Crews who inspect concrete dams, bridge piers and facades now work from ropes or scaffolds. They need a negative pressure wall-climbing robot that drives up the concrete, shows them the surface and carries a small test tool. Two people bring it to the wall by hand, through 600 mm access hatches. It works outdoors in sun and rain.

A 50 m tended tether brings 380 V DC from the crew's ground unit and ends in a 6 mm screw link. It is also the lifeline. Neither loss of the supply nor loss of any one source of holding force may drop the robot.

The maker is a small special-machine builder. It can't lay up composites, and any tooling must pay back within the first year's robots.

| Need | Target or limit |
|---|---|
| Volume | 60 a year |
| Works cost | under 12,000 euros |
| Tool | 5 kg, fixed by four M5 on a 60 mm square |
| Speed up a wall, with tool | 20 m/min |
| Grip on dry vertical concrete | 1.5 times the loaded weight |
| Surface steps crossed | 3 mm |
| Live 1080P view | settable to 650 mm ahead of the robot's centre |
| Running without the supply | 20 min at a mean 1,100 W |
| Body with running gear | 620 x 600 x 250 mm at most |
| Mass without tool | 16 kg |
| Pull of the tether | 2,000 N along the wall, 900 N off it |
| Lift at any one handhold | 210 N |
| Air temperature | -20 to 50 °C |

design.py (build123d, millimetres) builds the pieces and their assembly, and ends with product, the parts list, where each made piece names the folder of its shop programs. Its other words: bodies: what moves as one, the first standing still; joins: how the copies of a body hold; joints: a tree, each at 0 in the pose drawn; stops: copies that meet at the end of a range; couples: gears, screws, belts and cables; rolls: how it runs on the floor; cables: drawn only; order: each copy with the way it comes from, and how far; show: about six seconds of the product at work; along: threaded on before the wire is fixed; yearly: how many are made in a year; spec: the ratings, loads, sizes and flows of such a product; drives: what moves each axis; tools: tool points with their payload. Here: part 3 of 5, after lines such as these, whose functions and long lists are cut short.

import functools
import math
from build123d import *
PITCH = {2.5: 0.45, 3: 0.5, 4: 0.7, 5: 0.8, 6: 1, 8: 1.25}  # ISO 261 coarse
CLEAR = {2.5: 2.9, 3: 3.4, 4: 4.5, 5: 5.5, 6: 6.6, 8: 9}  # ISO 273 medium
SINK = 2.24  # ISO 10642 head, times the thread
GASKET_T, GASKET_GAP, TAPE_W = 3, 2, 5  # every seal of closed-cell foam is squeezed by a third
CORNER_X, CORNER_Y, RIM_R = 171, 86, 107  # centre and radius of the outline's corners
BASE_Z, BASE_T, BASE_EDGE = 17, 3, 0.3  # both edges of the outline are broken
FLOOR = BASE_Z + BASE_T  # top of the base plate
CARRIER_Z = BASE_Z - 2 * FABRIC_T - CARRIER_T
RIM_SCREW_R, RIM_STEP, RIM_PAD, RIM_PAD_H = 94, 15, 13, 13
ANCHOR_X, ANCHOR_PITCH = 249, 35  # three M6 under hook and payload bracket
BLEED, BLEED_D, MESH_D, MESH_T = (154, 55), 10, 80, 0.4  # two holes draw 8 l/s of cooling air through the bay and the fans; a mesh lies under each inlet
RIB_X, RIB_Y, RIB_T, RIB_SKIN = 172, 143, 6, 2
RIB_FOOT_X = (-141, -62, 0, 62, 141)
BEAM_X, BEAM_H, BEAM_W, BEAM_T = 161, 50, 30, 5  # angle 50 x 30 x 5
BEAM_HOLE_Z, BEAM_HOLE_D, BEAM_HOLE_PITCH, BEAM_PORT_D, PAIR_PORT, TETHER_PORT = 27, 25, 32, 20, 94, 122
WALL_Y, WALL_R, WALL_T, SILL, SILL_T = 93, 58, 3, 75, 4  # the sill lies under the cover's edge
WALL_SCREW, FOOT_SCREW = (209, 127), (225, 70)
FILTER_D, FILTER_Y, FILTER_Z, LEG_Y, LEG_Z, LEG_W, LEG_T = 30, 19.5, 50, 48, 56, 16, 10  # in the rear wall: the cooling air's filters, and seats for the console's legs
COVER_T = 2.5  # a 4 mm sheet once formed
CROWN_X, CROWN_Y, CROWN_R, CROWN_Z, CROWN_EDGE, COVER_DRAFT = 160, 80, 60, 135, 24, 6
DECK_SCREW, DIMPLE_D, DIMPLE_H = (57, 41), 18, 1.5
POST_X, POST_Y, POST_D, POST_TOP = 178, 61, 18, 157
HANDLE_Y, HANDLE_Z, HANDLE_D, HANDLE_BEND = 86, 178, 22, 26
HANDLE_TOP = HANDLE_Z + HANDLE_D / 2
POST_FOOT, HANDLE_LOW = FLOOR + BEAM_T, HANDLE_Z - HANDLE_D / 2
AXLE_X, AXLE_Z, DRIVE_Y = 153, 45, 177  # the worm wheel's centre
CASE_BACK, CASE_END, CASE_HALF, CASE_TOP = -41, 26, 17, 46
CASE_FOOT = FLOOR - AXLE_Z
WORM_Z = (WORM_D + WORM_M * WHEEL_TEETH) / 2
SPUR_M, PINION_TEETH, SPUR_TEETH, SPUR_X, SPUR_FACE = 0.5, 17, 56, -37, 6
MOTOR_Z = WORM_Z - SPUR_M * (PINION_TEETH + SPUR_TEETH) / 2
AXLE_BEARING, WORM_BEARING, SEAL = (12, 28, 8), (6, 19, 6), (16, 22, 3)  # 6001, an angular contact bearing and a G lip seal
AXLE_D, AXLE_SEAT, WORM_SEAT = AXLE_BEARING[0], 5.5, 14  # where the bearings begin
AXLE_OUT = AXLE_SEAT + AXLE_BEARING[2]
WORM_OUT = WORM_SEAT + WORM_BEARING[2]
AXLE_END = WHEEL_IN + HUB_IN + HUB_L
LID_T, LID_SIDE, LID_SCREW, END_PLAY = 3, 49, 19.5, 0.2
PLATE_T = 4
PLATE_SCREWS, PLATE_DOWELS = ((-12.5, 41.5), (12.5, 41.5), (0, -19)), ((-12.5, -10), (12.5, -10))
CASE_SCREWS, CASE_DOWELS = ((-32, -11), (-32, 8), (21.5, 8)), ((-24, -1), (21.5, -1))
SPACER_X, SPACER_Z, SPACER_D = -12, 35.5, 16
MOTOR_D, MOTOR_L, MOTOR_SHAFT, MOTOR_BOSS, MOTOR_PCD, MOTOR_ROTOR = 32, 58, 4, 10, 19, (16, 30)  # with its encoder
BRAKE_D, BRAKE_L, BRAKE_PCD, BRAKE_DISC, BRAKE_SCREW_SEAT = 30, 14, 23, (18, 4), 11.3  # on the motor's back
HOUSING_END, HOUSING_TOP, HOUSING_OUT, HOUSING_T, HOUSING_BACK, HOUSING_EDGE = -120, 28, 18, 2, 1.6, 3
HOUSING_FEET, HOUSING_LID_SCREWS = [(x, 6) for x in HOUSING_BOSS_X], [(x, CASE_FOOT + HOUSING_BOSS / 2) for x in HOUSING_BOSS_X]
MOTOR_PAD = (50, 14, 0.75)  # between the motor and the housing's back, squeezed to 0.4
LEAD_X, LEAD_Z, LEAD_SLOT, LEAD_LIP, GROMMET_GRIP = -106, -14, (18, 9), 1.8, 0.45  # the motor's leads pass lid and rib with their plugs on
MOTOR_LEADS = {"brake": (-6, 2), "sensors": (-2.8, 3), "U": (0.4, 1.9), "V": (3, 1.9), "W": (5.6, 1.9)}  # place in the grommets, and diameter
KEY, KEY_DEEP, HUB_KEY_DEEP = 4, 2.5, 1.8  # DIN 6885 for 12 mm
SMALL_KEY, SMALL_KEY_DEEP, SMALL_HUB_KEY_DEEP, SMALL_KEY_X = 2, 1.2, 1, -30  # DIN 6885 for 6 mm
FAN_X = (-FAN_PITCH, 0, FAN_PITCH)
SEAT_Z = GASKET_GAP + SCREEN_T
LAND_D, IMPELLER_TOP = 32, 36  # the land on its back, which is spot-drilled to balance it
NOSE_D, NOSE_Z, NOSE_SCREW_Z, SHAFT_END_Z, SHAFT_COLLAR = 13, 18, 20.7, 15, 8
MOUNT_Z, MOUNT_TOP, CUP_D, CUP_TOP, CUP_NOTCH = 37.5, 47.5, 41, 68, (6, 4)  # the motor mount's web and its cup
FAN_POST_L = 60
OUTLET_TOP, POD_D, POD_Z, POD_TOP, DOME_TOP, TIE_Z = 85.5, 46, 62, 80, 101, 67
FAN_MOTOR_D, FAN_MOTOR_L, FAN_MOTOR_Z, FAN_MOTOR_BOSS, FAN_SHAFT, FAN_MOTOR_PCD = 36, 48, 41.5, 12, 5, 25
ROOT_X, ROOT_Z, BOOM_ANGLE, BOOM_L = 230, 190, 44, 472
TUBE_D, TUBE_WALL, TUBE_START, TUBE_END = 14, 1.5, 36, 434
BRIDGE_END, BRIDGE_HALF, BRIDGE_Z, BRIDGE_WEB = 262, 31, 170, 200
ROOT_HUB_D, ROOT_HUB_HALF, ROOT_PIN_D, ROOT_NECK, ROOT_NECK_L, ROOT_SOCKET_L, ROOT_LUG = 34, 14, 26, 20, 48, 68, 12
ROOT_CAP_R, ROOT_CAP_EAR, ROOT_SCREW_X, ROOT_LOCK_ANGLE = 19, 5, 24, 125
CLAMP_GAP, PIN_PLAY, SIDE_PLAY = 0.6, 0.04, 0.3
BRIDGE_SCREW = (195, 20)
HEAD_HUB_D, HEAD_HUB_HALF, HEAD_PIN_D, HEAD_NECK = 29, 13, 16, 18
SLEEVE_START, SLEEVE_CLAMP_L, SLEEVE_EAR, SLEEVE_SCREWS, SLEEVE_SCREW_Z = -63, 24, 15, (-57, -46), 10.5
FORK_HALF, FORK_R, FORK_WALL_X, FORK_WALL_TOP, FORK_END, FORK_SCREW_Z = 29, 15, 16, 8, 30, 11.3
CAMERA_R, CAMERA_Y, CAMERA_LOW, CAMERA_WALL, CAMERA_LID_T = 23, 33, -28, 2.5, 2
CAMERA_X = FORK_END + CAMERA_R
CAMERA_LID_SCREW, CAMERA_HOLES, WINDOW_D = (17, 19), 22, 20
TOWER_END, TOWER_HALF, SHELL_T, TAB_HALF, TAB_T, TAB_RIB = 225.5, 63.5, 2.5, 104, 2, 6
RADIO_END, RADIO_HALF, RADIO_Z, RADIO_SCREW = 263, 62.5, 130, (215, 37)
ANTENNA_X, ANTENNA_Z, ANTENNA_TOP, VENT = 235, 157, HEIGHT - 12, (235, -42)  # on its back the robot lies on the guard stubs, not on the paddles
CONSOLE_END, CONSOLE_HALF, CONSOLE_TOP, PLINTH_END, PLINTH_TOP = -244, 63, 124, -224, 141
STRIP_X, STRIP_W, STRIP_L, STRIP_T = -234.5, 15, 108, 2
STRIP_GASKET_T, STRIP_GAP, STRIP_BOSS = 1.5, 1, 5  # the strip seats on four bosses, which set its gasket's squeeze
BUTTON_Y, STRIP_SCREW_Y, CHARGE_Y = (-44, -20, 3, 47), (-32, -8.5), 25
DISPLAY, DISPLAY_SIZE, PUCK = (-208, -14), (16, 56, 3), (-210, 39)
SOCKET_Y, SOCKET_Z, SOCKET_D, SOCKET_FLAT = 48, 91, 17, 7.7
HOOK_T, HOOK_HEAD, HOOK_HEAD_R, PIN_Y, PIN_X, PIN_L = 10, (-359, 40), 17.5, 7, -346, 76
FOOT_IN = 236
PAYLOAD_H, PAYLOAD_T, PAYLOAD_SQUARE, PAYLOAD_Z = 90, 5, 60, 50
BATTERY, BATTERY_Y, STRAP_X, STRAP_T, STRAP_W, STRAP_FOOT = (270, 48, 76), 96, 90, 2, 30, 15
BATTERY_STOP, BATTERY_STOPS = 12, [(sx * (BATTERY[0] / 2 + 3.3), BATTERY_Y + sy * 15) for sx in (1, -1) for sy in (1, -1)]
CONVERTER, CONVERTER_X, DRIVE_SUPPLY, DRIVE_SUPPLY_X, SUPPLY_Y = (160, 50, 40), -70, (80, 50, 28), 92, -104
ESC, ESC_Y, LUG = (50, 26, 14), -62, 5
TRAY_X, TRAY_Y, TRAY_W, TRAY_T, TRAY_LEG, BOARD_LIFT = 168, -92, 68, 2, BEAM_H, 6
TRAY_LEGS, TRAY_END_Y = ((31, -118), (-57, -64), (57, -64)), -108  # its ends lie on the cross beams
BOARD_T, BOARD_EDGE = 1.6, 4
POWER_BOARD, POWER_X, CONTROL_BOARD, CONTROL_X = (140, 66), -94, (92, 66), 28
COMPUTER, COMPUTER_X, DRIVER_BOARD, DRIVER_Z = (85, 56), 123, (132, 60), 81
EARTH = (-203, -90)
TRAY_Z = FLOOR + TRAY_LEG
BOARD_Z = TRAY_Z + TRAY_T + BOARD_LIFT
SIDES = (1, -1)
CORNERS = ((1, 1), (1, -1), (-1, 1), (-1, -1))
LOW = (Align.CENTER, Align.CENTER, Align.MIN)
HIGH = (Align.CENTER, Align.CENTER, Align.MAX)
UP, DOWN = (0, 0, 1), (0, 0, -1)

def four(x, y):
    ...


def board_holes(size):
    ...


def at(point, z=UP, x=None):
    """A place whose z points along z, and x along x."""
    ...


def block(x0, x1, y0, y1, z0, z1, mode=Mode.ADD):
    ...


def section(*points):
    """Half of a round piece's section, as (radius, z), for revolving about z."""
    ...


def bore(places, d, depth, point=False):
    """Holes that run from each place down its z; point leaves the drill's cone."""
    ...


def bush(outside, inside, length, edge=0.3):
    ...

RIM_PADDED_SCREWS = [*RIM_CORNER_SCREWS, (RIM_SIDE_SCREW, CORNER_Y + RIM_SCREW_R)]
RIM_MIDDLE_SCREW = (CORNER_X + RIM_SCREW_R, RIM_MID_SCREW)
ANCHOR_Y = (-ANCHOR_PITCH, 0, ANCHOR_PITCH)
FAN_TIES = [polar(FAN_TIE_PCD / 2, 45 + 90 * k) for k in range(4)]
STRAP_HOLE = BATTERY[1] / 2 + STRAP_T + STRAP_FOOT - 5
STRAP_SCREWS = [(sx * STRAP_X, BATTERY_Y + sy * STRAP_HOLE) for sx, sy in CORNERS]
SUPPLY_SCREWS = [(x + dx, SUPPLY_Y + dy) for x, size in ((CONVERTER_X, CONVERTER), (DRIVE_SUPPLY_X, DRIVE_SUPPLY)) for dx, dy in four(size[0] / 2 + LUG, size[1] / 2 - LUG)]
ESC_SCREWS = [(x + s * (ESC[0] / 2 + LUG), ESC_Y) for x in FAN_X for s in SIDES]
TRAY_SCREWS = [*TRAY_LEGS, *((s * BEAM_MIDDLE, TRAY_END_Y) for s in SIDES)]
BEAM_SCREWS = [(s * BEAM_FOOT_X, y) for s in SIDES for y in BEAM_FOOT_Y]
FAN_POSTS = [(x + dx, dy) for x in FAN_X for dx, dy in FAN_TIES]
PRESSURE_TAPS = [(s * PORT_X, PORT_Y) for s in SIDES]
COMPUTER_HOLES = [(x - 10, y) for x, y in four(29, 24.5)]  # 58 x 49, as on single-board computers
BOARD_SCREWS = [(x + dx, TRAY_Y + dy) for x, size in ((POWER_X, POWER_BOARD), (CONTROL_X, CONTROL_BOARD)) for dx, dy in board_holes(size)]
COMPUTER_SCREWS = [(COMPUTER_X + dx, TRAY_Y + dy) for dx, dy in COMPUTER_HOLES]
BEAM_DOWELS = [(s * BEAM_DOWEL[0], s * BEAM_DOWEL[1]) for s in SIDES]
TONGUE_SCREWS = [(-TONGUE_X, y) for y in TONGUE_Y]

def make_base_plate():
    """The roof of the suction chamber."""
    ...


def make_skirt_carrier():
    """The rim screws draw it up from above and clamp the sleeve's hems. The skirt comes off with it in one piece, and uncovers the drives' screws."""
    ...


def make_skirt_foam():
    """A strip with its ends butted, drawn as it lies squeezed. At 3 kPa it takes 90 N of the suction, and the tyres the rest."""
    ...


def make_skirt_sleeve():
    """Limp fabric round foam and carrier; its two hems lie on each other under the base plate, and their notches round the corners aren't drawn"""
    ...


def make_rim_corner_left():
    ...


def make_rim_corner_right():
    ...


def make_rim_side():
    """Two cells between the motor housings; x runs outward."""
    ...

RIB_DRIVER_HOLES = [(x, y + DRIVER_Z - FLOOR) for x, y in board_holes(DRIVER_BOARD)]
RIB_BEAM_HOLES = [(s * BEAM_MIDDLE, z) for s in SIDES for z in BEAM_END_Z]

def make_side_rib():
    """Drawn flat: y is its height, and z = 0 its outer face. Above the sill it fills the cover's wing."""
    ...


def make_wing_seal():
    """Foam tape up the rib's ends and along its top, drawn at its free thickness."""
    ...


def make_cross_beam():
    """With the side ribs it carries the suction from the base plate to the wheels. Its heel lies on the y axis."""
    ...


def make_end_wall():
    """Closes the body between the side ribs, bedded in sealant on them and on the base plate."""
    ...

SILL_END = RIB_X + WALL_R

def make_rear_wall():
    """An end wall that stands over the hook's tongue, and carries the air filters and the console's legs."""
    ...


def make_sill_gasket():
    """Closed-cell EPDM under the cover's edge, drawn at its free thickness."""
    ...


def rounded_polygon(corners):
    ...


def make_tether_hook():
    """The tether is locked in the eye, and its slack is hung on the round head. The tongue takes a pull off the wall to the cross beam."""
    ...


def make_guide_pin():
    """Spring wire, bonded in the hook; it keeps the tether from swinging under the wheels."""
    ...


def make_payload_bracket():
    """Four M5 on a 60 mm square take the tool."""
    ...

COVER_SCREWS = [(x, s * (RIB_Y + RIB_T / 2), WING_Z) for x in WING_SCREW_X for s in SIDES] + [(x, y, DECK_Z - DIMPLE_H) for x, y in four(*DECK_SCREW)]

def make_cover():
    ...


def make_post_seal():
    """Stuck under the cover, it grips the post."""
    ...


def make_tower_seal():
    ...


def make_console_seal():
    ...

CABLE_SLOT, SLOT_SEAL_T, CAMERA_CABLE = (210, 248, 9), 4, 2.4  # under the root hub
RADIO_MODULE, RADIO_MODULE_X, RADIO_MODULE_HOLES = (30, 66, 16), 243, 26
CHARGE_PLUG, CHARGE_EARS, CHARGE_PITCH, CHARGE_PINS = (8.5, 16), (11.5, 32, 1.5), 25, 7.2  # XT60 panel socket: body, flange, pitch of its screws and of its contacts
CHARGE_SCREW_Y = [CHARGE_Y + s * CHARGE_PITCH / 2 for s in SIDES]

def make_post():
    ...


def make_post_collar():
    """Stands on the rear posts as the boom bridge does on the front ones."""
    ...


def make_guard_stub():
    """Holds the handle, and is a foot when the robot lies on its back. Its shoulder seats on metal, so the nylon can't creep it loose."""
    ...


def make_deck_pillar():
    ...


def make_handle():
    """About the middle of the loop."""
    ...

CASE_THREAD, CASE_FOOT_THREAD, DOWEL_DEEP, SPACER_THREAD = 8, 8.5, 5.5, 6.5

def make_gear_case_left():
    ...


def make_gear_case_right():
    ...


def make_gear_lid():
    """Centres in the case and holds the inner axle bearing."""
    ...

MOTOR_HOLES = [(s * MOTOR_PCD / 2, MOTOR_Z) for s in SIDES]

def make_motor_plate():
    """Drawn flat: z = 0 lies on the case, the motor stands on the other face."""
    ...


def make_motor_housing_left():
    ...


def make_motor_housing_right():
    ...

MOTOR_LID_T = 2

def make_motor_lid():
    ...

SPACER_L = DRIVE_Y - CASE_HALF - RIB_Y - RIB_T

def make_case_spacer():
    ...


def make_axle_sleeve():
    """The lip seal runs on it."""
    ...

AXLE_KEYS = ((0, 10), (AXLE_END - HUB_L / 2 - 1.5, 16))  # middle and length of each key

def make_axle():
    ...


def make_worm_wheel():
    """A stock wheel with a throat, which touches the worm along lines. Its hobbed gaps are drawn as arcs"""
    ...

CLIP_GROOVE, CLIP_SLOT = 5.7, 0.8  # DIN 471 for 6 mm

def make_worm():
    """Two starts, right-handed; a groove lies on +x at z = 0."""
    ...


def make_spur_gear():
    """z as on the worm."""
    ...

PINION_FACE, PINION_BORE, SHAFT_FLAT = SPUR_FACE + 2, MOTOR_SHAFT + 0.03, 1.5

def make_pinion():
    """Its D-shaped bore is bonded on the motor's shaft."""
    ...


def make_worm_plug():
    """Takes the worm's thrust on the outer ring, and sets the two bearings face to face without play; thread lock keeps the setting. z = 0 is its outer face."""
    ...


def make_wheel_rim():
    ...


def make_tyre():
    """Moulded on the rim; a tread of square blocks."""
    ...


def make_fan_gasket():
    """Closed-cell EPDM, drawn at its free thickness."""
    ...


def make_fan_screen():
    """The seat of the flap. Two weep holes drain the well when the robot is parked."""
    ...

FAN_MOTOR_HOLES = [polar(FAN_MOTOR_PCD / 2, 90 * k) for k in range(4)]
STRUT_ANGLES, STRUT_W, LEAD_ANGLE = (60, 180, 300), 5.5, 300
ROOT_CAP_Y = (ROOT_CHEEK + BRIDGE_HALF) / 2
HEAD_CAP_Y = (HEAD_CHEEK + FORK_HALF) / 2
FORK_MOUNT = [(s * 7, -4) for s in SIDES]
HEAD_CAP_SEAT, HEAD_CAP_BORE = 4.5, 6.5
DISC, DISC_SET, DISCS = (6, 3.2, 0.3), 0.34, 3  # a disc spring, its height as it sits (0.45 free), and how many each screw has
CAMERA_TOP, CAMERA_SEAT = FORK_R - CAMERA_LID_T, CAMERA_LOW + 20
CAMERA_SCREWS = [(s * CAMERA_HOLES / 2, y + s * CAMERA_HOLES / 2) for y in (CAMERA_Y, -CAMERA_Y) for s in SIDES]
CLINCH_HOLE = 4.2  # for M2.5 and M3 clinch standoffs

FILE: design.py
TRAY_HOLES = {CLEAR[3]: [(x, y - TRAY_Y) for x, y in TRAY_SCREWS], CLINCH_HOLE: [(x, y - TRAY_Y) for x, y in BOARD_SCREWS + COMPUTER_SCREWS]}


def make_board_tray():
    with BuildPart() as tray:
        with BuildSketch():
            RectangleRounded(2 * TRAY_X, TRAY_W + 4, 4)
            for d, points in TRAY_HOLES.items():
                with Locations(*points):
                    Circle(d / 2, mode=Mode.SUBTRACT)
            for x, long in ((POWER_X, 50), (CONTROL_X - 2, 36), (COMPUTER_X - 10, 36)):
                with Locations((x, 0)):
                    RectangleRounded(long, 34, 5, mode=Mode.SUBTRACT)
        extrude(amount=TRAY_T)
    return tray.part


STRAP_BEND, STRAP_H, PAD = 2, BATTERY[2] + 2 * GASKET_GAP, (28, 40, GASKET_T)  # inner radius and height, and the foam over and under the pack, which keeps it off the warm base plate


def make_battery_strap():
    """Across x, with a foot on each side."""
    inner, high, t, r = BATTERY[1] / 2, STRAP_H, STRAP_T, STRAP_BEND
    toe = inner + t + STRAP_FOOT
    half = [(inner, high, r), (inner, 0, r + t), (toe, 0, 0), (toe, t, 0), (inner + t, t, r), (inner + t, high + t, r + t)]
    with BuildPart() as strap:
        with BuildSketch(Plane.XZ):
            add(rounded_polygon(half + [(-x, z, r) for x, z, r in half[::-1]]))
        extrude(amount=STRAP_W / 2, both=True)
        bore([(s * STRAP_HOLE, 0, t) for s in SIDES], CLEAR[3], t)
    return strap.part


def bare_board(size):
    with BuildPart() as board:
        with BuildSketch():
            RectangleRounded(*size, 2)
            with Locations(*board_holes(size)):
                Circle(3.2 / 2, mode=Mode.SUBTRACT)
        extrude(amount=BOARD_T)
    return board.part


def make_power_board():
    return bare_board(POWER_BOARD)


def make_control_board():
    return bare_board(CONTROL_BOARD)


def make_wheel_driver_board():
    return bare_board(DRIVER_BOARD)


# Bought parts: standard ones to their catalogue sizes; motors, modules and plugs by the outside of a typical one

KEY_SIZE = {2.5: 2, 3: 2.5, 4: 3, 5: 4, 6: 5, 8: 6}  # ISO 4762; button and countersunk heads take the next smaller key
CAP_HEAD = {2.5: 4.5, 3: 5.5, 4: 7, 5: 8.5, 6: 10}
BUTTON_HEAD = {2.5: (4.7, 1.4), 3: (5.7, 1.65), 4: (7.6, 2.2), 5: (9.5, 2.75), 6: (10.5, 3.3), 8: (14, 4.4)}
PAN_HEAD = {2.2: (4.2, 1.8), 2.9: (5.5, 2.4)}


def turned(*points):
    with BuildPart() as piece:
        revolve(section(*points), Axis.Z)
    return piece.part


@functools.cache
def make_screw(name):
    """By its standard's name, such as ISO4762 M4x12."""
    kind, size = name.split()
    d, long = map(float, size.lstrip("M").split("x"))
    r, key = d / 2, KEY_SIZE.get(d, d) * 0.8
    tip = [(0, -long), (0.76 * r, -long), (r, 0.12 * d - long)]
    if kind == "ISO4762":
        head, key = [(r, 0), (CAP_HEAD[d] / 2, 0), (CAP_HEAD[d] / 2, 0.9 * d), (0.45 * CAP_HEAD[d], d), (0, d)], KEY_SIZE[d]
    elif kind == "ISO7380":
        wide, high = BUTTON_HEAD[d]
        head = [(r, 0), (wide / 2, 0), (wide / 2, 0.15 * high), (0.42 * wide, 0.6 * high), (0.27 * wide, high), (0, high)]
    elif kind == "ISO10642":
        head = [(r, (1 - SINK) * r), (SINK * r, 0), (0, 0)]
    elif kind == "ISO4026":
        head, key = [(r, 0), (0, 0)], r
    else:
        wide, high = PAN_HEAD[d]
        tip, head = [(0, -long), (0.2 * r, -long), (r, 0.8 * d - long)], [(r, 0), (wide / 2, 0), (wide / 2, 0.55 * high), (0.33 * wide, high), (0, high)]
    with BuildPart() as screw:
        revolve(section(*tip, *head), Axis.Z)
        with BuildSketch(Plane.XY.offset(head[-1][1])):
            if kind == "TAPPING":
                Rectangle(d, 0.2 * d)
                Rectangle(0.2 * d, d)
            else:
                RegularPolygon(key / 2, 6, major_radius=False)
        extrude(amount=-0.4 * d, mode=Mode.SUBTRACT)
    return screw.part


def hexagon(flats, high):
    with BuildSketch(mode=Mode.PRIVATE) as shape:
        RegularPolygon(flats / 2, 6, major_radius=False)
    extrude(shape.sketch, high)


def make_bolt(d, long):
    """ISO 4017."""
    with BuildPart() as bolt:
        Cylinder(d / 2, long, align=HIGH)
        chamfer(bolt.edges().group_by(Axis.Z)[0], 0.12 * d)
        hexagon(1.6 * d, 0.7 * d)
    return bolt.part


def tube(outside, inside, low, high):
    return turned((inside / 2, low), (outside / 2, low), (outside / 2, high), (inside / 2, high))


def make_bearing_inner(size):
    return bush(size[0] + 0.32 * (size[1] - size[0]), size[0], size[2])


def make_bearing_outer(size):
    return bush(size[1], size[0] + 0.35 * (size[1] - size[0]), size[2])


def make_lip_seal():
    lip, rim, wide = SEAL[0] / 2, SEAL[1] / 2, SEAL[2]
    return turned((rim, 0), (rim, wide), (lip + 0.6, wide), (lip, 1), (lip + 0.3, 0.5), (lip + 1.2, wide - 0.8), (rim - 0.8, wide - 0.8), (rim - 0.8, 0))


def make_key(side_length, long):
    with BuildPart() as key:
        Box(long, side_length, side_length, align=LOW)
        chamfer(key.edges().filter_by(Axis.X), 0.2)
    return key.part


CLIP_T, CLIP_LUG, CLIP_WIDE, CLIP_GAP = 0.7, 2.7, 1.3, 1.5  # DIN 471 6 x 0.7


def make_circlip():
    inner = CLIP_GROOVE / 2
    with BuildPart() as ring:
        with BuildSketch():
            Circle(inner + CLIP_WIDE)
            Rectangle(6.3, inner + CLIP_LUG, align=(Align.CENTER, Align.MAX))
            Circle(inner + CLIP_LUG, mode=Mode.INTERSECT)
            Circle(inner, mode=Mode.SUBTRACT)
            Rectangle(CLIP_GAP, 10, align=(Align.CENTER, Align.MAX), mode=Mode.SUBTRACT)
            with Locations((-1.95, -3.9), (1.95, -3.9)):
                Circle(0.6, mode=Mode.SUBTRACT)
        extrude(amount=CLIP_T)
    return ring.part


def make_dowel():
    return turned((0, 0), (1.2, 0), (1.5, 0.3), (1.5, 7.7), (1.2, 8), (0, 8))


def make_grommet():
    """For a 2 mm panel, which lies below z = 0."""
    r = BEAM_PORT_D / 2
    inside, lip = r - 2, r + 2.5
    return turned((inside, -4), (lip - 0.6, -4), (lip, -3), (lip, -2), (r, -2), (r, 0), (lip, 0), (lip, 1), (lip - 0.6, 2), (inside, 2))


def make_split_grommet():
    """Oval, for a 2 mm panel below z = 0, with a tight hole for each lead. It opens along the holes, and the slot presses the slit shut."""
    with BuildPart() as grommet:
        for low, high, lip in ((-3.5, -2, LEAD_LIP), (-2, 0, GROMMET_GRIP), (0, 1.5, LEAD_LIP)):
            with BuildSketch(Plane.XY.offset(low)):
                SlotOverall(*(size + 2 * lip for size in LEAD_SLOT))
                for x, d in MOTOR_LEADS.values():
                    with Locations((x, 0)):
                        Circle(d / 2, mode=Mode.SUBTRACT)
            extrude(amount=high - low)
    return grommet.part


def make_disc_spring():
    (outside, inside, thick), rise = DISC, DISC_SET - DISC[2]
    return turned((inside / 2, rise), (outside / 2, 0), (outside / 2, thick), (inside / 2, DISC_SET))


def make_air_filter():
    """Louvres over a mat of filter foam; its flange lies on z = 0. It is soft and tight in its hole, with a bead behind the wall."""
    r = FILTER_D / 2 + 0.2
    with BuildPart() as vent:
        revolve(section((0, 0), (r - 1.5, 0), (r - 1.5, -10), (r - 0.5, -10), (r + 0.5, -WALL_T - 0.5), (r + 0.5, -WALL_T), (r, -WALL_T), (r, 0), (r + 3, 0), (r + 3, 1), (r + 2, 2), (0, 2)), Axis.Z)
        with BuildSketch():
            with GridLocations(4, 1, 6, 1):
                Rectangle(2.4, FILTER_D)
            Circle(r - 2, mode=Mode.INTERSECT)
        extrude(amount=2, mode=Mode.SUBTRACT)
    return vent.part


def make_inlet_mesh():
    """Keeps from the impeller what wouldn't pass the gap at its tips; the weave isn't drawn"""
    return turned((0, 0), (MESH_D / 2, 0), (MESH_D / 2, MESH_T), (0, MESH_T))


def make_nut(d, flats, high, collar=0):
    """collar: the nylon insert's, over the hexagon."""
    with BuildPart() as nut:
        hexagon(flats, high)
        Cylinder(0.45 * flats, high + collar, align=LOW)
        bore([(0, 0, high + collar)], d, high + collar)
    return nut.part


def stator(d, long, boss, rotor_d, rotor_l, shaft, holes):
    """An inner-rotor motor's fixed part; its face lies on z = 0 and the shaft points to +z."""
    with BuildPart() as motor:
        Cylinder(d / 2, long, align=HIGH)
        chamfer(motor.edges().filter_by(GeomType.CIRCLE), 0.5)
        Cylinder(boss / 2, 1.5, align=LOW)
        bore([(0, 0, 1.5)], shaft + 0.1, rotor_l + 15.5)
        bore([(0, 0, -7)], rotor_d + 1, rotor_l + 2)
        bore([(*p, 0) for p in holes], 3, 5.5)
    return motor.part


def rotor(rotor_d, rotor_l, shaft, out):
    r, m = shaft / 2, rotor_d / 2
    return turned((0, -rotor_l - 14), (r, -rotor_l - 14), (r, -rotor_l - 8), (m, -rotor_l - 8), (m, -8), (r, -8), (r, out - 0.3), (r - 0.3, out), (0, out))


WHEEL_MOTOR_HOLES = [(x, 0) for x, z in MOTOR_HOLES]
BRAKE_HOLES, BRAKE_DISC_Z = [(s * BRAKE_PCD / 2, 0) for s in SIDES], -MOTOR_L - 2
PINION_X = SPUR_X - 1


def make_wheel_motor_stator():
    with BuildPart() as motor:
        add(stator(MOTOR_D, MOTOR_L, MOTOR_BOSS, *MOTOR_ROTOR, MOTOR_SHAFT, WHEEL_MOTOR_HOLES))
        bore([at((0, 0, -MOTOR_L), DOWN)], MOTOR_SHAFT + 0.1, MOTOR_L)
        bore([at((*p, -MOTOR_L), DOWN) for p in BRAKE_HOLES], 2.5, 6)
    return motor.part


def make_wheel_motor_rotor():
    """Its shaft has a flat at each end, for the pinion and for the brake."""
    out, tail = PINION_X + PINION_FACE - CASE_BACK + PLATE_T, BRAKE_DISC_Z - BRAKE_DISC[1]
    with BuildPart() as shaft:
        add(rotor(*MOTOR_ROTOR, MOTOR_SHAFT, out))
        Cylinder(MOTOR_SHAFT / 2, -tail, align=HIGH)
        block(-3, 3, -SHAFT_FLAT, -3, out - PINION_FACE, out, Mode.SUBTRACT)
        block(-3, 3, -SHAFT_FLAT, -3, tail, BRAKE_DISC_Z, Mode.SUBTRACT)
    return shaft.part


def make_wheel_brake():
    """z as on the motor. Springs clamp the disc until the coil draws them back."""
    back = -MOTOR_L - BRAKE_L
    with BuildPart() as brake:
        with Locations((0, 0, -MOTOR_L)):
            Cylinder(BRAKE_D / 2, BRAKE_L, align=HIGH)
        chamfer(brake.edges().group_by(Axis.Z)[0], 1)
        bore([(0, 0, -MOTOR_L)], MOTOR_SHAFT + 1, BRAKE_L / 2 + 1)
        bore([(0, 0, BRAKE_DISC_Z + 0.1)], BRAKE_DISC[0] + 1, BRAKE_DISC[1] + 0.2)
        screws = [at((*p, back), DOWN) for p in BRAKE_HOLES]
        bore(screws, CLEAR[2.5], BRAKE_L)
        bore(screws, CAP_HEAD[2.5] + 0.5, BRAKE_L - BRAKE_SCREW_SEAT)
    return brake.part


def make_wheel_brake_disc():
    """Its hub is bonded on the shaft's flat."""
    with BuildPart() as disc:
        with BuildSketch(Plane.XY.offset(BRAKE_DISC_Z)):
            Circle(BRAKE_DISC[0] / 2)
            Circle(PINION_BORE / 2, mode=Mode.SUBTRACT)
            with Locations((0, -SHAFT_FLAT - 0.02)):
                Rectangle(MOTOR_SHAFT, 1, align=(Align.CENTER, Align.MAX))
        extrude(amount=-BRAKE_DISC[1])
    return disc.part


def make_motor_pad():
    with BuildPart() as pad:
        Box(*MOTOR_PAD, align=LOW)
    return pad.part


def make_fan_motor_stator():
    return stator(FAN_MOTOR_D, FAN_MOTOR_L, FAN_MOTOR_BOSS, 17, 31, FAN_SHAFT, FAN_MOTOR_HOLES)


SHAFT_SEAT, SHAFT_THREAD, SHAFT_END = FAN_MOTOR_Z - IMPELLER_TOP, FAN_MOTOR_Z - NOSE_Z - 0.3, FAN_MOTOR_Z - SHAFT_END_Z


def make_fan_motor_rotor():
    """With a collar, a g6 seat and an M4 end for the impeller."""
    seat, flat = (FAN_SHAFT - 0.008) / 2, FAN_MOTOR_Z - NOSE_SCREW_Z
    with BuildPart() as shaft:
        add(rotor(17, 31, FAN_SHAFT, SHAFT_SEAT))
        revolve(section((0, 2), (SHAFT_COLLAR / 2, 2), (SHAFT_COLLAR / 2, SHAFT_SEAT), (seat, SHAFT_SEAT), (seat, SHAFT_THREAD), (2, SHAFT_THREAD), (2, SHAFT_END - 0.3), (1.7, SHAFT_END), (0, SHAFT_END)), Axis.Z)
        for s in SIDES:  # flats for the set screws
            block(s * 2, s * 3, -3, 3, flat - 2, SHAFT_THREAD, Mode.SUBTRACT)
    return shaft.part


def make_module(size, holes):
    """A potted aluminium module with ribs, and lugs at both ends."""
    long, wide, high = size
    with BuildPart() as module:
        Box(long, wide, high, align=LOW)
        with Locations((0, 0, high)):
            with GridLocations(1, 6, 1, int(wide // 6) - 1):
                Box(long - 16, 3, 3, align=HIGH, mode=Mode.SUBTRACT)
        Box(long + 4 * LUG - 2, wide, 2, align=LOW)
        bore([(*p, 2) for p in holes], CLEAR[3], 2)
    return module.part


def make_supply(size):
    return make_module(size, four(size[0] / 2 + LUG, size[1] / 2 - LUG))


def make_fan_controller():
    return make_module(ESC, [(s * (ESC[0] / 2 + LUG), 0) for s in SIDES])


def make_battery():
    with BuildPart() as pack:
        Box(*BATTERY, align=LOW)
        fillet(pack.edges(), 3)
    return pack.part


def make_computer():
    with BuildPart() as computer:
        with BuildSketch():
            RectangleRounded(*COMPUTER, 3)
            with Locations(*COMPUTER_HOLES):
                Circle(1.35, mode=Mode.SUBTRACT)
        extrude(amount=BOARD_T)
        block(-28, 8, -16, 16, BOARD_T, 12)  # heat sink
        for y in (-18, 0, 18):  # Ethernet and USB sockets
            block(24, COMPUTER[0] / 2, y - 7.5, y + 7.5, BOARD_T, 16)
        block(-34, 16, 22, 27, BOARD_T, 10)  # header
    return computer.part


def make_radio_module():
    with BuildPart() as radio:
        Box(*RADIO_MODULE, align=LOW)
        fillet(radio.edges().filter_by(Axis.Z), 2)
        bore([at((0, s * RADIO_MODULE_HOLES, 0), DOWN) for s in SIDES], 3, 6)
    return radio.part


ANTENNA_REACH, ANTENNA_STUD = 31, 8

def make_paddle_antenna():
    """Its stud points to -z; the paddle is folded toward +y."""
    with BuildPart() as antenna:
        revolve(section((0, -ANTENNA_STUD), (3, -ANTENNA_STUD), (3, 0), (5, 0), (5, 9), (4.2, 10), (4.2, ANTENNA_REACH + 1), (0, ANTENNA_REACH + 1)), Axis.Z)
        with BuildSketch(Plane.XY.offset(ANTENNA_REACH)):
            with Locations((0, -7)):
                RectangleRounded(15, ANTENNA_TOP - ANTENNA_Z + 7, 4, align=(Align.CENTER, Align.MIN))
        extrude(amount=7)
    return antenna.part


def make_vent():
    return turned((0, -5), (5, -5), (5, 0), (6.5, 0), (6.5, 1.5), (5.5, 2.2), (0, 2.2))


def make_button():
    return turned((0, -17), (2.5, -17), (2.5, -12), (4, -12), (4, 0), (5, 0), (4.6, 1.2), (3.1, 1.2), (3.1, 0.7), (2.8, 0.7), (2.8, 1.6), (0, 1.6))


def make_charge_plug():
    with BuildPart() as plug:
        Box(*CHARGE_PLUG, 14, align=HIGH)
        with BuildSketch():
            RectangleRounded(*CHARGE_EARS[:2], 3)
            with GridLocations(1, CHARGE_PITCH, 1, 2):
                Circle(3.2 / 2, mode=Mode.SUBTRACT)
        extrude(amount=CHARGE_EARS[2])
        bore([(0, s * CHARGE_PINS / 2, CHARGE_EARS[2]) for s in SIDES], 3.6, 8)
    return plug.part


def make_charge_cap():
    """Its two pegs are soft, and tight in the contacts."""
    with BuildPart() as cap:
        with BuildSketch():
            RectangleRounded(CHARGE_EARS[0] + 1, CHARGE_PLUG[1] + 2.5, 1)
        extrude(amount=2)
        with GridLocations(1, CHARGE_PINS, 1, 2):
            Cylinder(1.9, 6, align=HIGH)
    return cap.part


def make_display():
    with BuildPart() as display:
        Box(*DISPLAY_SIZE, align=HIGH)
    return display.part


def make_puck_antenna():
    return turned((0, 0), (14, 0), (14, 9), (12.5, 11), (0, 11))


def make_socket():
    """A sealed circular socket with a flat, put through the panel from behind; the panel's outer face lies on z = 0."""
    r = SOCKET_D / 2
    with BuildPart() as socket:
        revolve(section((0, -11), (r - 1, -11), (r - 1, -SHELL_T - 3), (11, -SHELL_T - 3), (11, -SHELL_T), (r, -SHELL_T), (r, 17), (r - 2, 17), (r - 2, 7), (0, 7)), Axis.Z)
        block(SOCKET_FLAT, r, -r, r, -SHELL_T, 17, Mode.SUBTRACT)
    return socket.part


def make_camera():
    """A board camera that looks down from z = 0."""
    with BuildPart() as camera:
        with BuildSketch():
            RectangleRounded(CAMERA_HOLES + 5, CAMERA_HOLES + 5, 2.5)
            with Locations(*four(CAMERA_HOLES / 2, CAMERA_HOLES / 2)):
                Circle(1.2, mode=Mode.SUBTRACT)
        extrude(amount=BOARD_T)
        Box(15, 15, 5, align=HIGH)
        Cylinder(7, 15, align=HIGH)
        block(-2.5, 2.5, -1.5, 1.5, BOARD_T, 6)  # its plug, which is small enough to be drawn through the boom
    return camera.part


def make_window():
    return turned((0, 0), (WINDOW_D / 2, 0), (WINDOW_D / 2, 2), (0, 2))


def make_pressure_tap():
    with BuildPart() as tap:
        hexagon(5, 3)
        revolve(section((0, -BASE_T), (1.5, -BASE_T), (1.5, 3), (1.25, 3), (1.25, 6), (1.6, 6), (1.15, 10), (0, 10)), Axis.Z)
        bore([(0, 0, 10)], 1.2, 10 + BASE_T)
    return tap.part


STANDOFF_FLATS, STANDOFF_THREAD, STANDOFF_NECK = {3: 5.5, 4: 7}, 6, 0.75


def make_standoff(high, d=3):
    """With a stud below and a thread above."""
    flats = STANDOFF_FLATS[d]
    with BuildPart() as standoff:
        Cylinder(0.59 * flats, high, align=LOW)
        chamfer(standoff.edges().filter_by(GeomType.CIRCLE), 0.08 * flats)
        with BuildSketch():
            RegularPolygon(flats / 2, 6, major_radius=False, rotation=30)
        extrude(amount=high, mode=Mode.INTERSECT)
        bore([(0, 0, high)], d, STANDOFF_THREAD)
        Cylinder(d / 2 - 0.65 * PITCH[d], STANDOFF_NECK, align=HIGH)
        with Locations((0, 0, -STANDOFF_NECK)):
            Cylinder(d / 2, STANDOFF_THREAD - STANDOFF_NECK, align=HIGH)
        chamfer(standoff.edges().group_by(Axis.Z)[0], 0.6 * PITCH[d])
    return standoff.part


def make_earth_lug():
    with BuildPart() as lug:
        Cylinder(4, 0.8, align=LOW)
        block(0, 8, -2, 2, 0, 0.8)
        block(8, 14, -2, 2, 0, 4)
        bore([(0, 0, 0.8)], 4.3, 0.8)
    return lug.part


THERMAL_PAD, THERMAL_PAD_AT = (38, 14, 4.5), [(s * 32, -2) for s in SIDES]  # under each row of half bridges, squeezed to 4


def make_battery_pad():
    with BuildPart() as pad:
        Box(*PAD, align=HIGH)
    return pad.part


def make_thermal_pad():
    with BuildPart() as pad:
        Box(*THERMAL_PAD, align=HIGH)
    return pad.part


# Places of the copies

def on_drive(corner, point, z=(0, 1, 0), x=UP):
    """A place given in the drive's own sizes, carried to one corner."""
    sx, sy = corner
    turn = lambda v: (sx * v[0], sy * v[1], v[2])
    return at(turn((AXLE_X + point[0], DRIVE_Y + point[1], AXLE_Z + point[2])), turn(z), turn(x))


def drives(*points, z=(0, 1, 0), x=UP, hand=0):
    return [on_drive(c, p, z, x) for c in CORNERS if c[0] * c[1] * hand >= 0 for p in points]


def fans(*places):
    return [Pos(x, 0, FLOOR) * p for x in FAN_X for p in places]


def upright(points, z):
    return [Pos(x, y, z) for x, y in points]


def from_below(points):
    return [at((x, y, BASE_Z), DOWN) for x, y in points]


def on_ribs(points, lift=0):
    return [at((0, s * (RIB_Y + RIB_T), FLOOR), (0, -s, 0), (s, 0, 0)) * Pos(x, y, lift) for s in SIDES for x, y in points]


def rim_screws(points, high):
    return upright([p for q in points for p in four(*q)], FLOOR + high)


AHEAD, BACK, LEFT, RIGHT = (1, 0, 0), (-1, 0, 0), (0, 1, 0), (0, -1, 0)
ORIGIN = (0, 0, 0)
BOOM = Location((ROOT_X, 0, ROOT_Z), (0, -BOOM_ANGLE, 0))
SLEEVE = BOOM * Pos(X=BOOM_L)
HEAD = Pos(SLEEVE.position)
CAMERAS = HEAD * Pos(X=CAMERA_X)
ON_WORM = dict(z=AHEAD, x=DOWN)
MOTOR_FACE = CASE_BACK - PLATE_T
LID_FACE = -CASE_HALF - MOTOR_LID_T
ROOT_LOCK_L = 8
DRIVER_AT = (0, DRIVER_Z - FLOOR)

AT = {
    "Base plate": [Pos(Z=BASE_Z)],
    "Skirt carrier": [Pos(Z=CARRIER_Z)],
    "Skirt foam": [Pos()],
    "Skirt sleeve": [Pos()],
    "Rim corner left": [at((s * CORNER_X, s * CORNER_Y, FLOOR), UP, (s, 0, 0)) for s in SIDES],
    "Rim corner right": [at((s * CORNER_X, -s * CORNER_Y, FLOOR), UP, (s, 0, 0)) for s in SIDES],
    "Rim side": [at((0, s * CORNER_Y, FLOOR), UP, (0, s, 0)) for s in SIDES],
    "Rim screw": rim_screws(RIM_PADDED_SCREWS, RIM_PAD_H),
    "Side rib": on_ribs([(0, 0)]),
    "Rib screw": from_below((x, s * (RIB_Y + RIB_T / 2)) for s in SIDES for x in RIB_FOOT_X),
    "Rib grommet": [at((sx * (AXLE_X + LEAD_X), sy * (RIB_Y + RIB_T - RIB_SKIN), AXLE_Z + LEAD_Z), (0, -sy, 0), (sx, 0, 0)) for sy in SIDES for sx in SIDES],
    "Wing seal": [Pos(Y=s * (RIB_Y + RIB_T / 2)) for s in SIDES],
    "Cross beam": [at((s * BEAM_X, 0, FLOOR), UP, (s, 0, 0)) for s in SIDES],
    "Beam screw": from_below(BEAM_SCREWS),
    "Beam dowel": upright(BEAM_DOWELS, BASE_Z),
    "Beam end screw": [place * Rot(X=180) for place in on_ribs(RIB_BEAM_HOLES)],
    "Beam grommet": [at((-BEAM_X, y, FLOOR + BEAM_HOLE_Z), AHEAD) for y in (-TETHER_PORT, -PAIR_PORT)],
    "End wall": [Pos(Z=FLOOR)],
    "Rear wall": [at((0, 0, FLOOR), UP, BACK)],
    "Wall insert": [at((-SILL_END, s * LEG_Y, LEG_Z), BACK) for s in SIDES],
    "Air filter": [at((2 - SILL_END, s * FILTER_Y, FILTER_Z), BACK) for s in SIDES],
    "Sill gasket": [at((0, 0, SILL), UP, (s, 0, 0)) for s in SIDES],
    "Wall screw": upright(four(*WALL_SCREW), BASE_Z + 50),
    "Foot screw": upright(four(*FOOT_SCREW), SILL + TAB_T),
    "Tether hook": [Pos(Z=FLOOR)],
    "Guide pin": [at((PIN_X, PIN_Y, FLOOR + HOOK_T / 2), BACK)],
    "Hook screw": from_below((-ANCHOR_X, y) for y in ANCHOR_Y),
    "Tongue screw": from_below(TONGUE_SCREWS),
    "Hook rim screw": rim_screws([RIM_MIDDLE_SCREW], HOOK_T)[2:],
    "Payload bracket": [Pos(FOOT_IN, 0, FLOOR)],
    "Bracket screw": from_below((ANCHOR_X, y) for y in ANCHOR_Y),
    "Bracket nut": [at((ANCHOR_X, y, FLOOR + PAYLOAD_T), UP, LEFT) for y in ANCHOR_Y],
    "Bracket rim screw": rim_screws([RIM_MIDDLE_SCREW], PAYLOAD_T)[:2],
    "Cover": [Pos()],
    "Cover screw": [Pos(p) for p in COVER_SCREWS],
    "Post seal": upright(four(POST_X, POST_Y), CROWN_Z - COVER_T - GASKET_T),
    "Tower seal": [Pos()],
    "Console seal": [at(ORIGIN, UP, BACK)],
    "Deck pillar": upright(four(*DECK_SCREW), FLOOR),
    "Pillar screw": from_below(four(*DECK_SCREW)),
    "Post": upright(four(POST_X, POST_Y), POST_FOOT),
    "Post screw": from_below(four(POST_X, POST_Y)),
    "Post collar": upright(four(POST_X, POST_Y)[2:], POST_TOP),
    "Handle": [Pos(Z=HANDLE_Z)],
    "Guard stub": upright(four(POST_X, POST_Y), HANDLE_TOP),

    "Gear case left": drives(ORIGIN, z=UP, x=AHEAD, hand=1),
    "Gear case right": drives(ORIGIN, z=UP, x=AHEAD, hand=-1),
    "Case screw, thread lock": drives(*((x, y, CASE_FOOT - BASE_T) for x, y in CASE_SCREWS), z=DOWN, x=AHEAD),
    "Case dowel": drives(*((x, y, CASE_FOOT - BASE_T) for x, y in CASE_DOWELS), z=UP, x=AHEAD),
    "Case spacer": drives((SPACER_X, -CASE_HALF - SPACER_L, SPACER_Z)),
    "Spacer screw": drives((SPACER_X, RIB_Y - DRIVE_Y, SPACER_Z), z=RIGHT),
    "Gear lid": drives(ORIGIN),
    "Gear lid screw": drives(*((x, -CASE_HALF - LID_T, z) for x, z in four(LID_SCREW, LID_SCREW)), z=RIGHT),
    "Lip seal": drives((0, CASE_HALF - SEAL[2], 0)),
    "Axle": drives(ORIGIN),
    "Axle bearing": drives((0, -AXLE_OUT, 0), (0, AXLE_SEAT, 0)),
    "Worm wheel": drives(ORIGIN),
    "Worm wheel key": drives((0, AXLE_KEYS[0][0], AXLE_D / 2 - KEY_DEEP), z=UP, x=LEFT),
    "Wheel key": drives((0, AXLE_KEYS[1][0], AXLE_D / 2 - KEY_DEEP), z=UP, x=LEFT),
    "Axle sleeve": drives((0, AXLE_OUT, 0)),
    "Wheel rim": drives(ORIGIN),
    "Tyre": drives(ORIGIN),
    "Wheel washer": drives((0, AXLE_END, 0)),
    "Wheel screw, thread lock": drives((0, AXLE_END + 1.2, 0)),
    "Worm": drives((0, 0, WORM_Z), **ON_WORM),
    "Worm bearing": drives((-WORM_OUT, 0, WORM_Z), (WORM_SEAT, 0, WORM_Z), **ON_WORM),
    "Worm plug": drives((CASE_END + 0.1, 0, WORM_Z), **ON_WORM),
    "Spur gear": drives((0, 0, WORM_Z), **ON_WORM),
    "Spur key": drives((SMALL_KEY_X, 0, WORM_Z - WORM_BEARING[0] / 2 + SMALL_KEY_DEEP), z=DOWN, x=AHEAD),
    "Circlip": drives((SPUR_X - CLIP_SLOT + 0.05, 0, WORM_Z), **ON_WORM),
    "Pinion": drives((PINION_X, 0, MOTOR_Z), **ON_WORM),
    "Wheel motor": [on_drive(c, (MOTOR_FACE, 0, MOTOR_Z), AHEAD, (0, c[0] * c[1], 0)) for c in CORNERS],
    "Brake screw": drives(*((MOTOR_FACE - MOTOR_L - BRAKE_SCREW_SEAT, y, MOTOR_Z) for y, z in BRAKE_HOLES), z=BACK),
    "Motor pad": drives((MOTOR_FACE - MOTOR_L / 2, HOUSING_OUT - HOUSING_BACK, MOTOR_Z), z=RIGHT, x=AHEAD),
    "Motor screw": drives(*((CASE_BACK, y, z) for y, z in MOTOR_HOLES), z=AHEAD),
    "Motor plate": [on_drive(c, (CASE_BACK, 0, 0), BACK, (0, -c[0] * c[1], 0)) for c in CORNERS],
    "Motor plate screw": drives(*((MOTOR_FACE, y, z) for y, z in PLATE_SCREWS), z=BACK),
    "Dowel": drives(*((CASE_BACK + DOWEL_DEEP - 0.5, y, z) for y, z in PLATE_DOWELS), z=BACK),
    "Motor housing left": drives(ORIGIN, z=UP, x=AHEAD, hand=1),
    "Motor housing right": drives(ORIGIN, z=UP, x=AHEAD, hand=-1),
    "Housing screw": drives(*((x, y, CASE_FOOT - BASE_T) for x, y in HOUSING_FEET), z=DOWN, x=AHEAD),
    "Motor lid": [on_drive(c, (0, LID_FACE + MOTOR_LID_T / 2, 0), (0, -c[0] * c[1], 0), AHEAD) for c in CORNERS],
    "Motor lid screw": drives(*((x, LID_FACE, z) for x, z in HOUSING_LID_SCREWS), z=RIGHT),
    "Lid grommet": drives((LEAD_X, LID_FACE, LEAD_Z), z=RIGHT, x=AHEAD),

    "Fan post": upright(FAN_POSTS, FLOOR),
    "Inlet mesh": fans(Pos(Z=-BASE_T - MESH_T)),
    "Fan gasket": fans(Pos(Z=GASKET_GAP - GASKET_T)),
    "Fan screen": fans(Pos(Z=GASKET_GAP)),
    "Fan flap": fans(Pos(Z=SEAT_Z)),
    "Flap stop": fans(Pos()),
    "Flap screw": fans(at((0, 0, GASKET_GAP), DOWN)),
    "Fan body": fans(Pos()),
    "Fan dome": fans(Pos(Z=POD_TOP)),
    "Fan motor": fans(at((0, 0, FAN_MOTOR_Z), DOWN)),
    "Fan motor screw": fans(*(at((*p, MOUNT_Z), DOWN) for p in FAN_MOTOR_HOLES)),
    "Lead potting": fans(Rot(Z=LEAD_ANGLE)),
    "Impeller set screw": fans(*(at((s * 6, 0, NOSE_SCREW_Z), (s, 0, 0)) for s in SIDES)),
    "Impeller nut": fans(at((0, 0, NOSE_Z), DOWN)),
    "Well seal": fans(Pos(Z=OUTLET_TOP)),
    "Fan tie screw": fans(*upright(FAN_TIES, TIE_Z)),
    "Pressure tap": upright(PRESSURE_TAPS, FLOOR),

    "Boom bridge": [Pos()],
    "Bridge screw": upright([(BRIDGE_SCREW[0], s * BRIDGE_SCREW[1]) for s in SIDES], ROOT_Z - 3),
    "Tower insert": upright([(BRIDGE_SCREW[0], s * BRIDGE_SCREW[1]) for s in SIDES], POST_TOP),
    "Root cap": upright([(ROOT_X, s * ROOT_CAP_Y) for s in SIDES], ROOT_Z),
    "Root cap screw": upright([(ROOT_X + x, y) for x, y in four(ROOT_SCREW_X, ROOT_CAP_Y)], ROOT_Z + ROOT_CAP_EAR),
    "Root lock screw": [Pos(ROOT_X, s * ROOT_CAP_Y, ROOT_Z) * Rot(Y=90 - ROOT_LOCK_ANGLE) * Pos(Z=(ROOT_PIN_D - PIN_PLAY) / 2 + ROOT_LOCK_L) for s in SIDES],
    "Root hub": [BOOM],
    "Boom tube": [BOOM * at((TUBE_START, 0, 0), AHEAD)],
    "Head sleeve": [SLEEVE],
    "Sleeve screw": [SLEEVE * at((x, 3 - HEAD_NECK / 2, SLEEVE_SCREW_Z), RIGHT) for x in SLEEVE_SCREWS],
    "Head fork": [HEAD],
    "Head cap": [HEAD * Pos(Y=s * HEAD_CAP_Y) for s in SIDES],
    "Head spring": [HEAD * at((-HEAD_CAP_SEAT - DISC_SET * (k + k % 2), y, z), AHEAD if k % 2 else BACK) for k in range(DISCS) for y, z in four(HEAD_CAP_Y, FORK_SCREW_Z)],
    "Head cap screw": [HEAD * at((-HEAD_CAP_SEAT - DISCS * DISC_SET, y, z), BACK) for y, z in four(HEAD_CAP_Y, FORK_SCREW_Z)],
    "Fork screw": [HEAD * at((FORK_WALL_X + 3.5, y, z), BACK) for y, z in FORK_MOUNT],
    "Housing insert": [HEAD * at((FORK_END, y, z), BACK) for y, z in FORK_MOUNT],
    "Camera housing": [CAMERAS],
    "Camera lid": [CAMERAS * Pos(Z=CAMERA_TOP)],
    "Camera lid screw": [CAMERAS * p for p in upright(four(*CAMERA_LID_SCREW), FORK_R)],
    "Camera": [CAMERAS * Pos(0, s * CAMERA_Y, CAMERA_SEAT) for s in SIDES],
    "Camera screw": [CAMERAS * p for p in upright(CAMERA_SCREWS, CAMERA_SEAT + BOARD_T)],
    "Camera window": [CAMERAS * Pos(0, s * CAMERA_Y, CAMERA_LOW + 0.2) for s in SIDES],

    "Tower": [Pos()],
    "Radio housing": [Pos()],
    "Slot seal": [Pos(Z=BRIDGE_Z - SLOT_SEAL_T)],
    "Radio housing screw": upright([(RADIO_SCREW[0], s * RADIO_SCREW[1]) for s in SIDES], BRIDGE_Z),
    "Radio module": [Pos(RADIO_MODULE_X, 0, RADIO_Z + SHELL_T)],
    "Radio screw": [at((RADIO_MODULE_X, s * RADIO_MODULE_HOLES, RADIO_Z), DOWN) for s in SIDES],
    "Paddle antenna": [at((ANTENNA_X, s * RADIO_HALF, ANTENNA_Z), (0, s, 0), (-s, 0, 0)) for s in SIDES],
    "Antenna nut": [at((ANTENNA_X, s * (RADIO_HALF - SHELL_T), ANTENNA_Z), (0, -s, 0)) for s in SIDES],
    "Breather vent": [Pos(*VENT, BRIDGE_Z)],
    "Console": [Pos()],
    "Leg screw": [at((-SILL_END - LEG_T, s * LEG_Y, LEG_Z), BACK) for s in SIDES],
    "Switch strip": [Pos(STRIP_X, 0, CONSOLE_TOP - STRIP_T)],
    "Strip gasket": [Pos(STRIP_X, 0, CONSOLE_TOP - STRIP_T - STRIP_GAP)],
    "Strip screw": upright([(STRIP_X, y) for y in STRIP_SCREW_Y], CONSOLE_TOP) + upright([(STRIP_X, y) for y in CHARGE_SCREW_Y], CONSOLE_TOP + CHARGE_EARS[2]),
    "Push button": upright([(STRIP_X, y) for y in BUTTON_Y[1:3]], CONSOLE_TOP),
    "Power button": [Pos(STRIP_X, BUTTON_Y[3], CONSOLE_TOP)],
    "Drive stop button": [Pos(STRIP_X, BUTTON_Y[0], CONSOLE_TOP)],
    "Charge plug": [Pos(STRIP_X, CHARGE_Y, CONSOLE_TOP)],
    "Charge cap": [Pos(STRIP_X, CHARGE_Y, CONSOLE_TOP + CHARGE_EARS[2])],
    "Display": [Pos(*DISPLAY, PLINTH_TOP)],
    "Positioning antenna": [Pos(*PUCK, PLINTH_TOP)],
    "Tether socket": [at((CONSOLE_END, -SOCKET_Y, SOCKET_Z), BACK)],
    "Payload socket": [at((CONSOLE_END, SOCKET_Y, SOCKET_Z), BACK)],
    "Socket nut": [at((CONSOLE_END, s * SOCKET_Y, SOCKET_Z), BACK, LEFT) for s in SIDES],

    "Earth lug": [at((*EARTH, FLOOR), UP, LEFT)],
    "Earth screw": from_below([EARTH]),
    "Earth nut": [Pos(*EARTH, FLOOR + 0.8)],
    "Battery": [Pos(0, BATTERY_Y, FLOOR + GASKET_GAP)],
    "Battery stop": upright(BATTERY_STOPS, FLOOR),
    "Battery pad": [Pos(s * STRAP_X, BATTERY_Y, FLOOR + z) for z in (STRAP_H, GASKET_T) for s in SIDES],
    "Battery strap": [at((s * STRAP_X, BATTERY_Y, FLOOR), UP, LEFT) for s in SIDES],
    "Strap screw": upright(STRAP_SCREWS, FLOOR + STRAP_T),
    "Tether converter": [Pos(CONVERTER_X, SUPPLY_Y, FLOOR)],
    "Drive converter": [Pos(DRIVE_SUPPLY_X, SUPPLY_Y, FLOOR)],
    "Fan controller": upright([(x, ESC_Y) for x in FAN_X], FLOOR),
    "Module screw": upright(SUPPLY_SCREWS + ESC_SCREWS, FLOOR + 2),
    "Tray leg": upright(TRAY_LEGS, FLOOR),
    "Board tray": [Pos(0, TRAY_Y, TRAY_Z)],
    "Tray screw": upright(TRAY_SCREWS, TRAY_Z + TRAY_T),
    "Board standoff": upright(BOARD_SCREWS, TRAY_Z),
    "Computer standoff": upright(COMPUTER_SCREWS, TRAY_Z),
    "Power board": [Pos(POWER_X, TRAY_Y, BOARD_Z)],
    "Control board": [Pos(CONTROL_X, TRAY_Y, BOARD_Z)],
    "Computer": [Pos(COMPUTER_X, TRAY_Y, BOARD_Z)],
    "Board screw": upright(BOARD_SCREWS, BOARD_Z + BOARD_T) + on_ribs(RIB_DRIVER_HOLES, RIB_T + BOARD_T),
    "Computer screw": upright(COMPUTER_SCREWS, BOARD_Z + BOARD_T),
    "Wheel driver board": on_ribs([DRIVER_AT], RIB_T),
    "Thermal pad": on_ribs([(x, y + DRIVER_AT[1]) for x, y in THERMAL_PAD_AT], RIB_T)}
for shared, names in (("Axle bearing", ("Axle bearing inner", "Axle bearing outer")), ("Worm bearing", ("Worm bearing inner", "Worm bearing outer")),
                      ("Wheel motor", ("Wheel motor stator", "Wheel motor rotor", "Wheel brake", "Wheel brake disc")), ("Fan motor", ("Fan motor stator", "Fan motor rotor")),
                      ("Fan body", ("Fan seat", "Fan motor mount", "Fan ring", "Fan outlet", "Impeller"))):
    AT.update(dict.fromkeys(names, AT.pop(shared)))

# Stainless screws. Those that go into metal are set with thread lock, which also seals the base plate's holes; those on the cover take a dry patch, as the liquid cracks ASA.
SCREWS = {
    "Rim screw": "ISO7380 M3x20", "Rib screw": "ISO7380 M3x10", "Wall screw": "ISO4762 M3x50", "Foot screw": "ISO4762 M3x60", "Hook screw": "ISO7380 M6x12",
    "Hook rim screw": "ISO7380 M3x18", "Bracket screw": "ISO7380 M6x16", "Bracket rim screw": "ISO7380 M3x12", "Cover screw": "ISO7380 M3x10", "Pillar screw": "ISO7380 M3x10",
    "Beam screw": "ISO7380 M4x8", "Beam end screw": "ISO7380 M3x12", "Tongue screw": "ISO7380 M6x16", "Leg screw": "ISO4762 M3x16", "Flap screw": "TAPPING 2.2x6.5",
    "Post screw": "ISO7380 M8x20", "Case screw, thread lock": "ISO10642 M4x10", "Spacer screw": "ISO4017 M5x22", "Gear lid screw": "ISO10642 M3x10", "Wheel screw, thread lock": "ISO7380 M5x12",
    "Motor screw": "ISO10642 M3x8", "Motor plate screw": "ISO10642 M3x10", "Brake screw": "ISO4762 M2.5x16", "Housing screw": "ISO10642 M3x8", "Motor lid screw": "ISO7380 M3x8",
    "Fan motor screw": "ISO10642 M3x8", "Impeller set screw": "ISO4026 M3x4", "Fan tie screw": "ISO4762 M4x12", "Bridge screw": "ISO4762 M3x35", "Root cap screw": "ISO4762 M4x12",
    "Root lock screw": "ISO4762 M3x8", "Sleeve screw": "ISO4762 M3x14", "Head cap screw": "ISO4762 M3x12", "Fork screw": "ISO4762 M3x16", "Camera lid screw": "TAPPING 2.2x6.5",
    "Camera screw": "TAPPING 2.2x6.5", "Radio housing screw": "TAPPING 2.9x9.5", "Radio screw": "ISO7380 M3x6", "Strip screw": "TAPPING 2.9x9.5", "Strap screw": "ISO7380 M3x6",
    "Module screw": "ISO7380 M3x6", "Tray screw": "ISO7380 M3x6", "Board screw": "ISO7380 M3x6", "Computer screw": "ISO7380 M2.5x6", "Earth screw": "ISO7380 M4x12"}


def placed(name, piece=None):
    piece = piece or make_screw(SCREWS[name])
    return [place * piece for place in AT[name]]


if __name__ == "__main__":
    assembly = Compound(children=[
        *placed("Base plate", make_base_plate()),  # Base plate
        *placed("Skirt carrier", make_skirt_carrier()),  # Skirt carrier
        *placed("Skirt foam", make_skirt_foam()),  # Skirt foam
        *placed("Skirt sleeve", make_skirt_sleeve()),  # Skirt sleeve
        *placed("Rim corner left", make_rim_corner_left()),  # Rim corner left
        *placed("Rim corner right", make_rim_corner_right()),  # Rim corner right
        *placed("Rim side", make_rim_side()),  # Rim side
        *placed("Rim screw"),  # Rim screw
        *placed("Side rib", make_side_rib()),  # Side rib
        *placed("Rib screw"),  # Rib screw
        *placed("Rib grommet", make_split_grommet()),  # Rib grommet
        *placed("Wing seal", make_wing_seal()),  # Wing seal
        *placed("Cross beam", make_cross_beam()),  # Cross beam
        *placed("Beam screw"),  # Beam screw
        *placed("Beam dowel", make_dowel()),  # Beam dowel
        *placed("Beam end screw"),  # Beam end screw
        *placed("Beam grommet", make_grommet()),  # Beam grommet
        *placed("End wall", make_end_wall()),  # End wall
        *placed("Rear wall", make_rear_wall()),  # Rear wall
        *placed("Wall insert", tube(4, 3, -6, 0)),  # Wall insert
        *placed("Air filter", make_air_filter()),  # Air filter
        *placed("Sill gasket", make_sill_gasket()),  # Sill gasket
        *placed("Wall screw"),  # Wall screw
        *placed("Foot screw"),  # Foot screw
        *placed("Tether hook", make_tether_hook()),  # Tether hook
        *placed("Guide pin", make_guide_pin()),  # Guide pin
        *placed("Hook screw"),  # Hook screw
        *placed("Tongue screw"),  # Tongue screw
        *placed("Hook rim screw"),  # Hook rim screw
        *placed("Payload bracket", make_payload_bracket()),  # Payload bracket
        *placed("Bracket screw"),  # Bracket screw
        *placed("Bracket nut", make_nut(6, 10, 5.2)),  # Bracket nut
        *placed("Bracket rim screw"),  # Bracket rim screw
        *placed("Cover", make_cover()),  # Cover
        *placed("Cover screw"),  # Cover screw
        *placed("Post seal", make_post_seal()),  # Post seal
        *placed("Tower seal", make_tower_seal()),  # Tower seal
        *placed("Console seal", make_console_seal()),  # Console seal
        *placed("Deck pillar", make_deck_pillar()),  # Deck pillar
        *placed("Pillar screw"),  # Pillar screw
        *placed("Post", make_post()),  # Post
        *placed("Post screw"),  # Post screw
        *placed("Post collar", make_post_collar()),  # Post collar
        *placed("Handle", make_handle()),  # Handle
        *placed("Guard stub", make_guard_stub()),  # Guard stub
        *placed("Gear case left", make_gear_case_left()),  # Gear case left
        *placed("Gear case right", make_gear_case_right()),  # Gear case right
        *placed("Case screw, thread lock"),  # Case screw, thread lock
        *placed("Case dowel", make_dowel()),  # Case dowel
        *placed("Case spacer", make_case_spacer()),  # Case spacer
        *placed("Spacer screw", make_bolt(5, 22)),  # Spacer screw
        *placed("Gear lid", make_gear_lid()),  # Gear lid
        *placed("Gear lid screw"),  # Gear lid screw
        *placed("Lip seal", make_lip_seal()),  # Lip seal
        *placed("Axle", make_axle()),  # Axle

        *placed("Worm wheel", make_worm_wheel()),  # Worm wheel
        *placed("Worm wheel key", make_key(KEY, AXLE_KEYS[0][1])),  # Worm wheel key
        *placed("Wheel key", make_key(KEY, AXLE_KEYS[1][1])),  # Wheel key
        *placed("Axle sleeve", make_axle_sleeve()),  # Axle sleeve
        *placed("Wheel rim", make_wheel_rim()),  # Wheel rim
        *placed("Tyre", make_tyre()),  # Tyre
        *placed("Wheel washer", tube(20, 5.3, 0, 1.2)),  # Wheel washer
        *placed("Wheel screw, thread lock"),  # Wheel screw, thread lock
        *placed("Worm", make_worm()),  # Worm
        *placed("Worm plug", make_worm_plug()),  # Worm plug
        *placed("Spur gear", make_spur_gear()),  # Spur gear
        *placed("Spur key", make_key(SMALL_KEY, 8)),  # Spur key
        *placed("Circlip", make_circlip()),  # Circlip
        *placed("Pinion", make_pinion()),  # Pinion
        *placed("Motor screw"),  # Motor screw
        *placed("Wheel brake", make_wheel_brake()),  # Wheel brake
        *placed("Wheel brake disc", make_wheel_brake_disc()),  # Wheel brake disc
        *placed("Brake screw"),  # Brake screw
        *placed("Motor pad", make_motor_pad()),  # Motor pad
        *placed("Motor plate", make_motor_plate()),  # Motor plate
        *placed("Motor plate screw"),  # Motor plate screw
        *placed("Dowel", make_dowel()),  # Dowel
        *placed("Motor housing left", make_motor_housing_left()),  # Motor housing left
        *placed("Motor housing right", make_motor_housing_right()),  # Motor housing right
        *placed("Housing screw"),  # Housing screw
        *placed("Motor lid", make_motor_lid()),  # Motor lid
        *placed("Motor lid screw"),  # Motor lid screw
        *placed("Lid grommet", make_split_grommet()),  # Lid grommet
        *placed("Fan post", make_standoff(FAN_POST_L, 4)),  # Fan post
        *placed("Inlet mesh", make_inlet_mesh()),  # Inlet mesh
        *placed("Fan gasket", make_fan_gasket()),  # Fan gasket
        *placed("Fan screen", make_fan_screen()),  # Fan screen
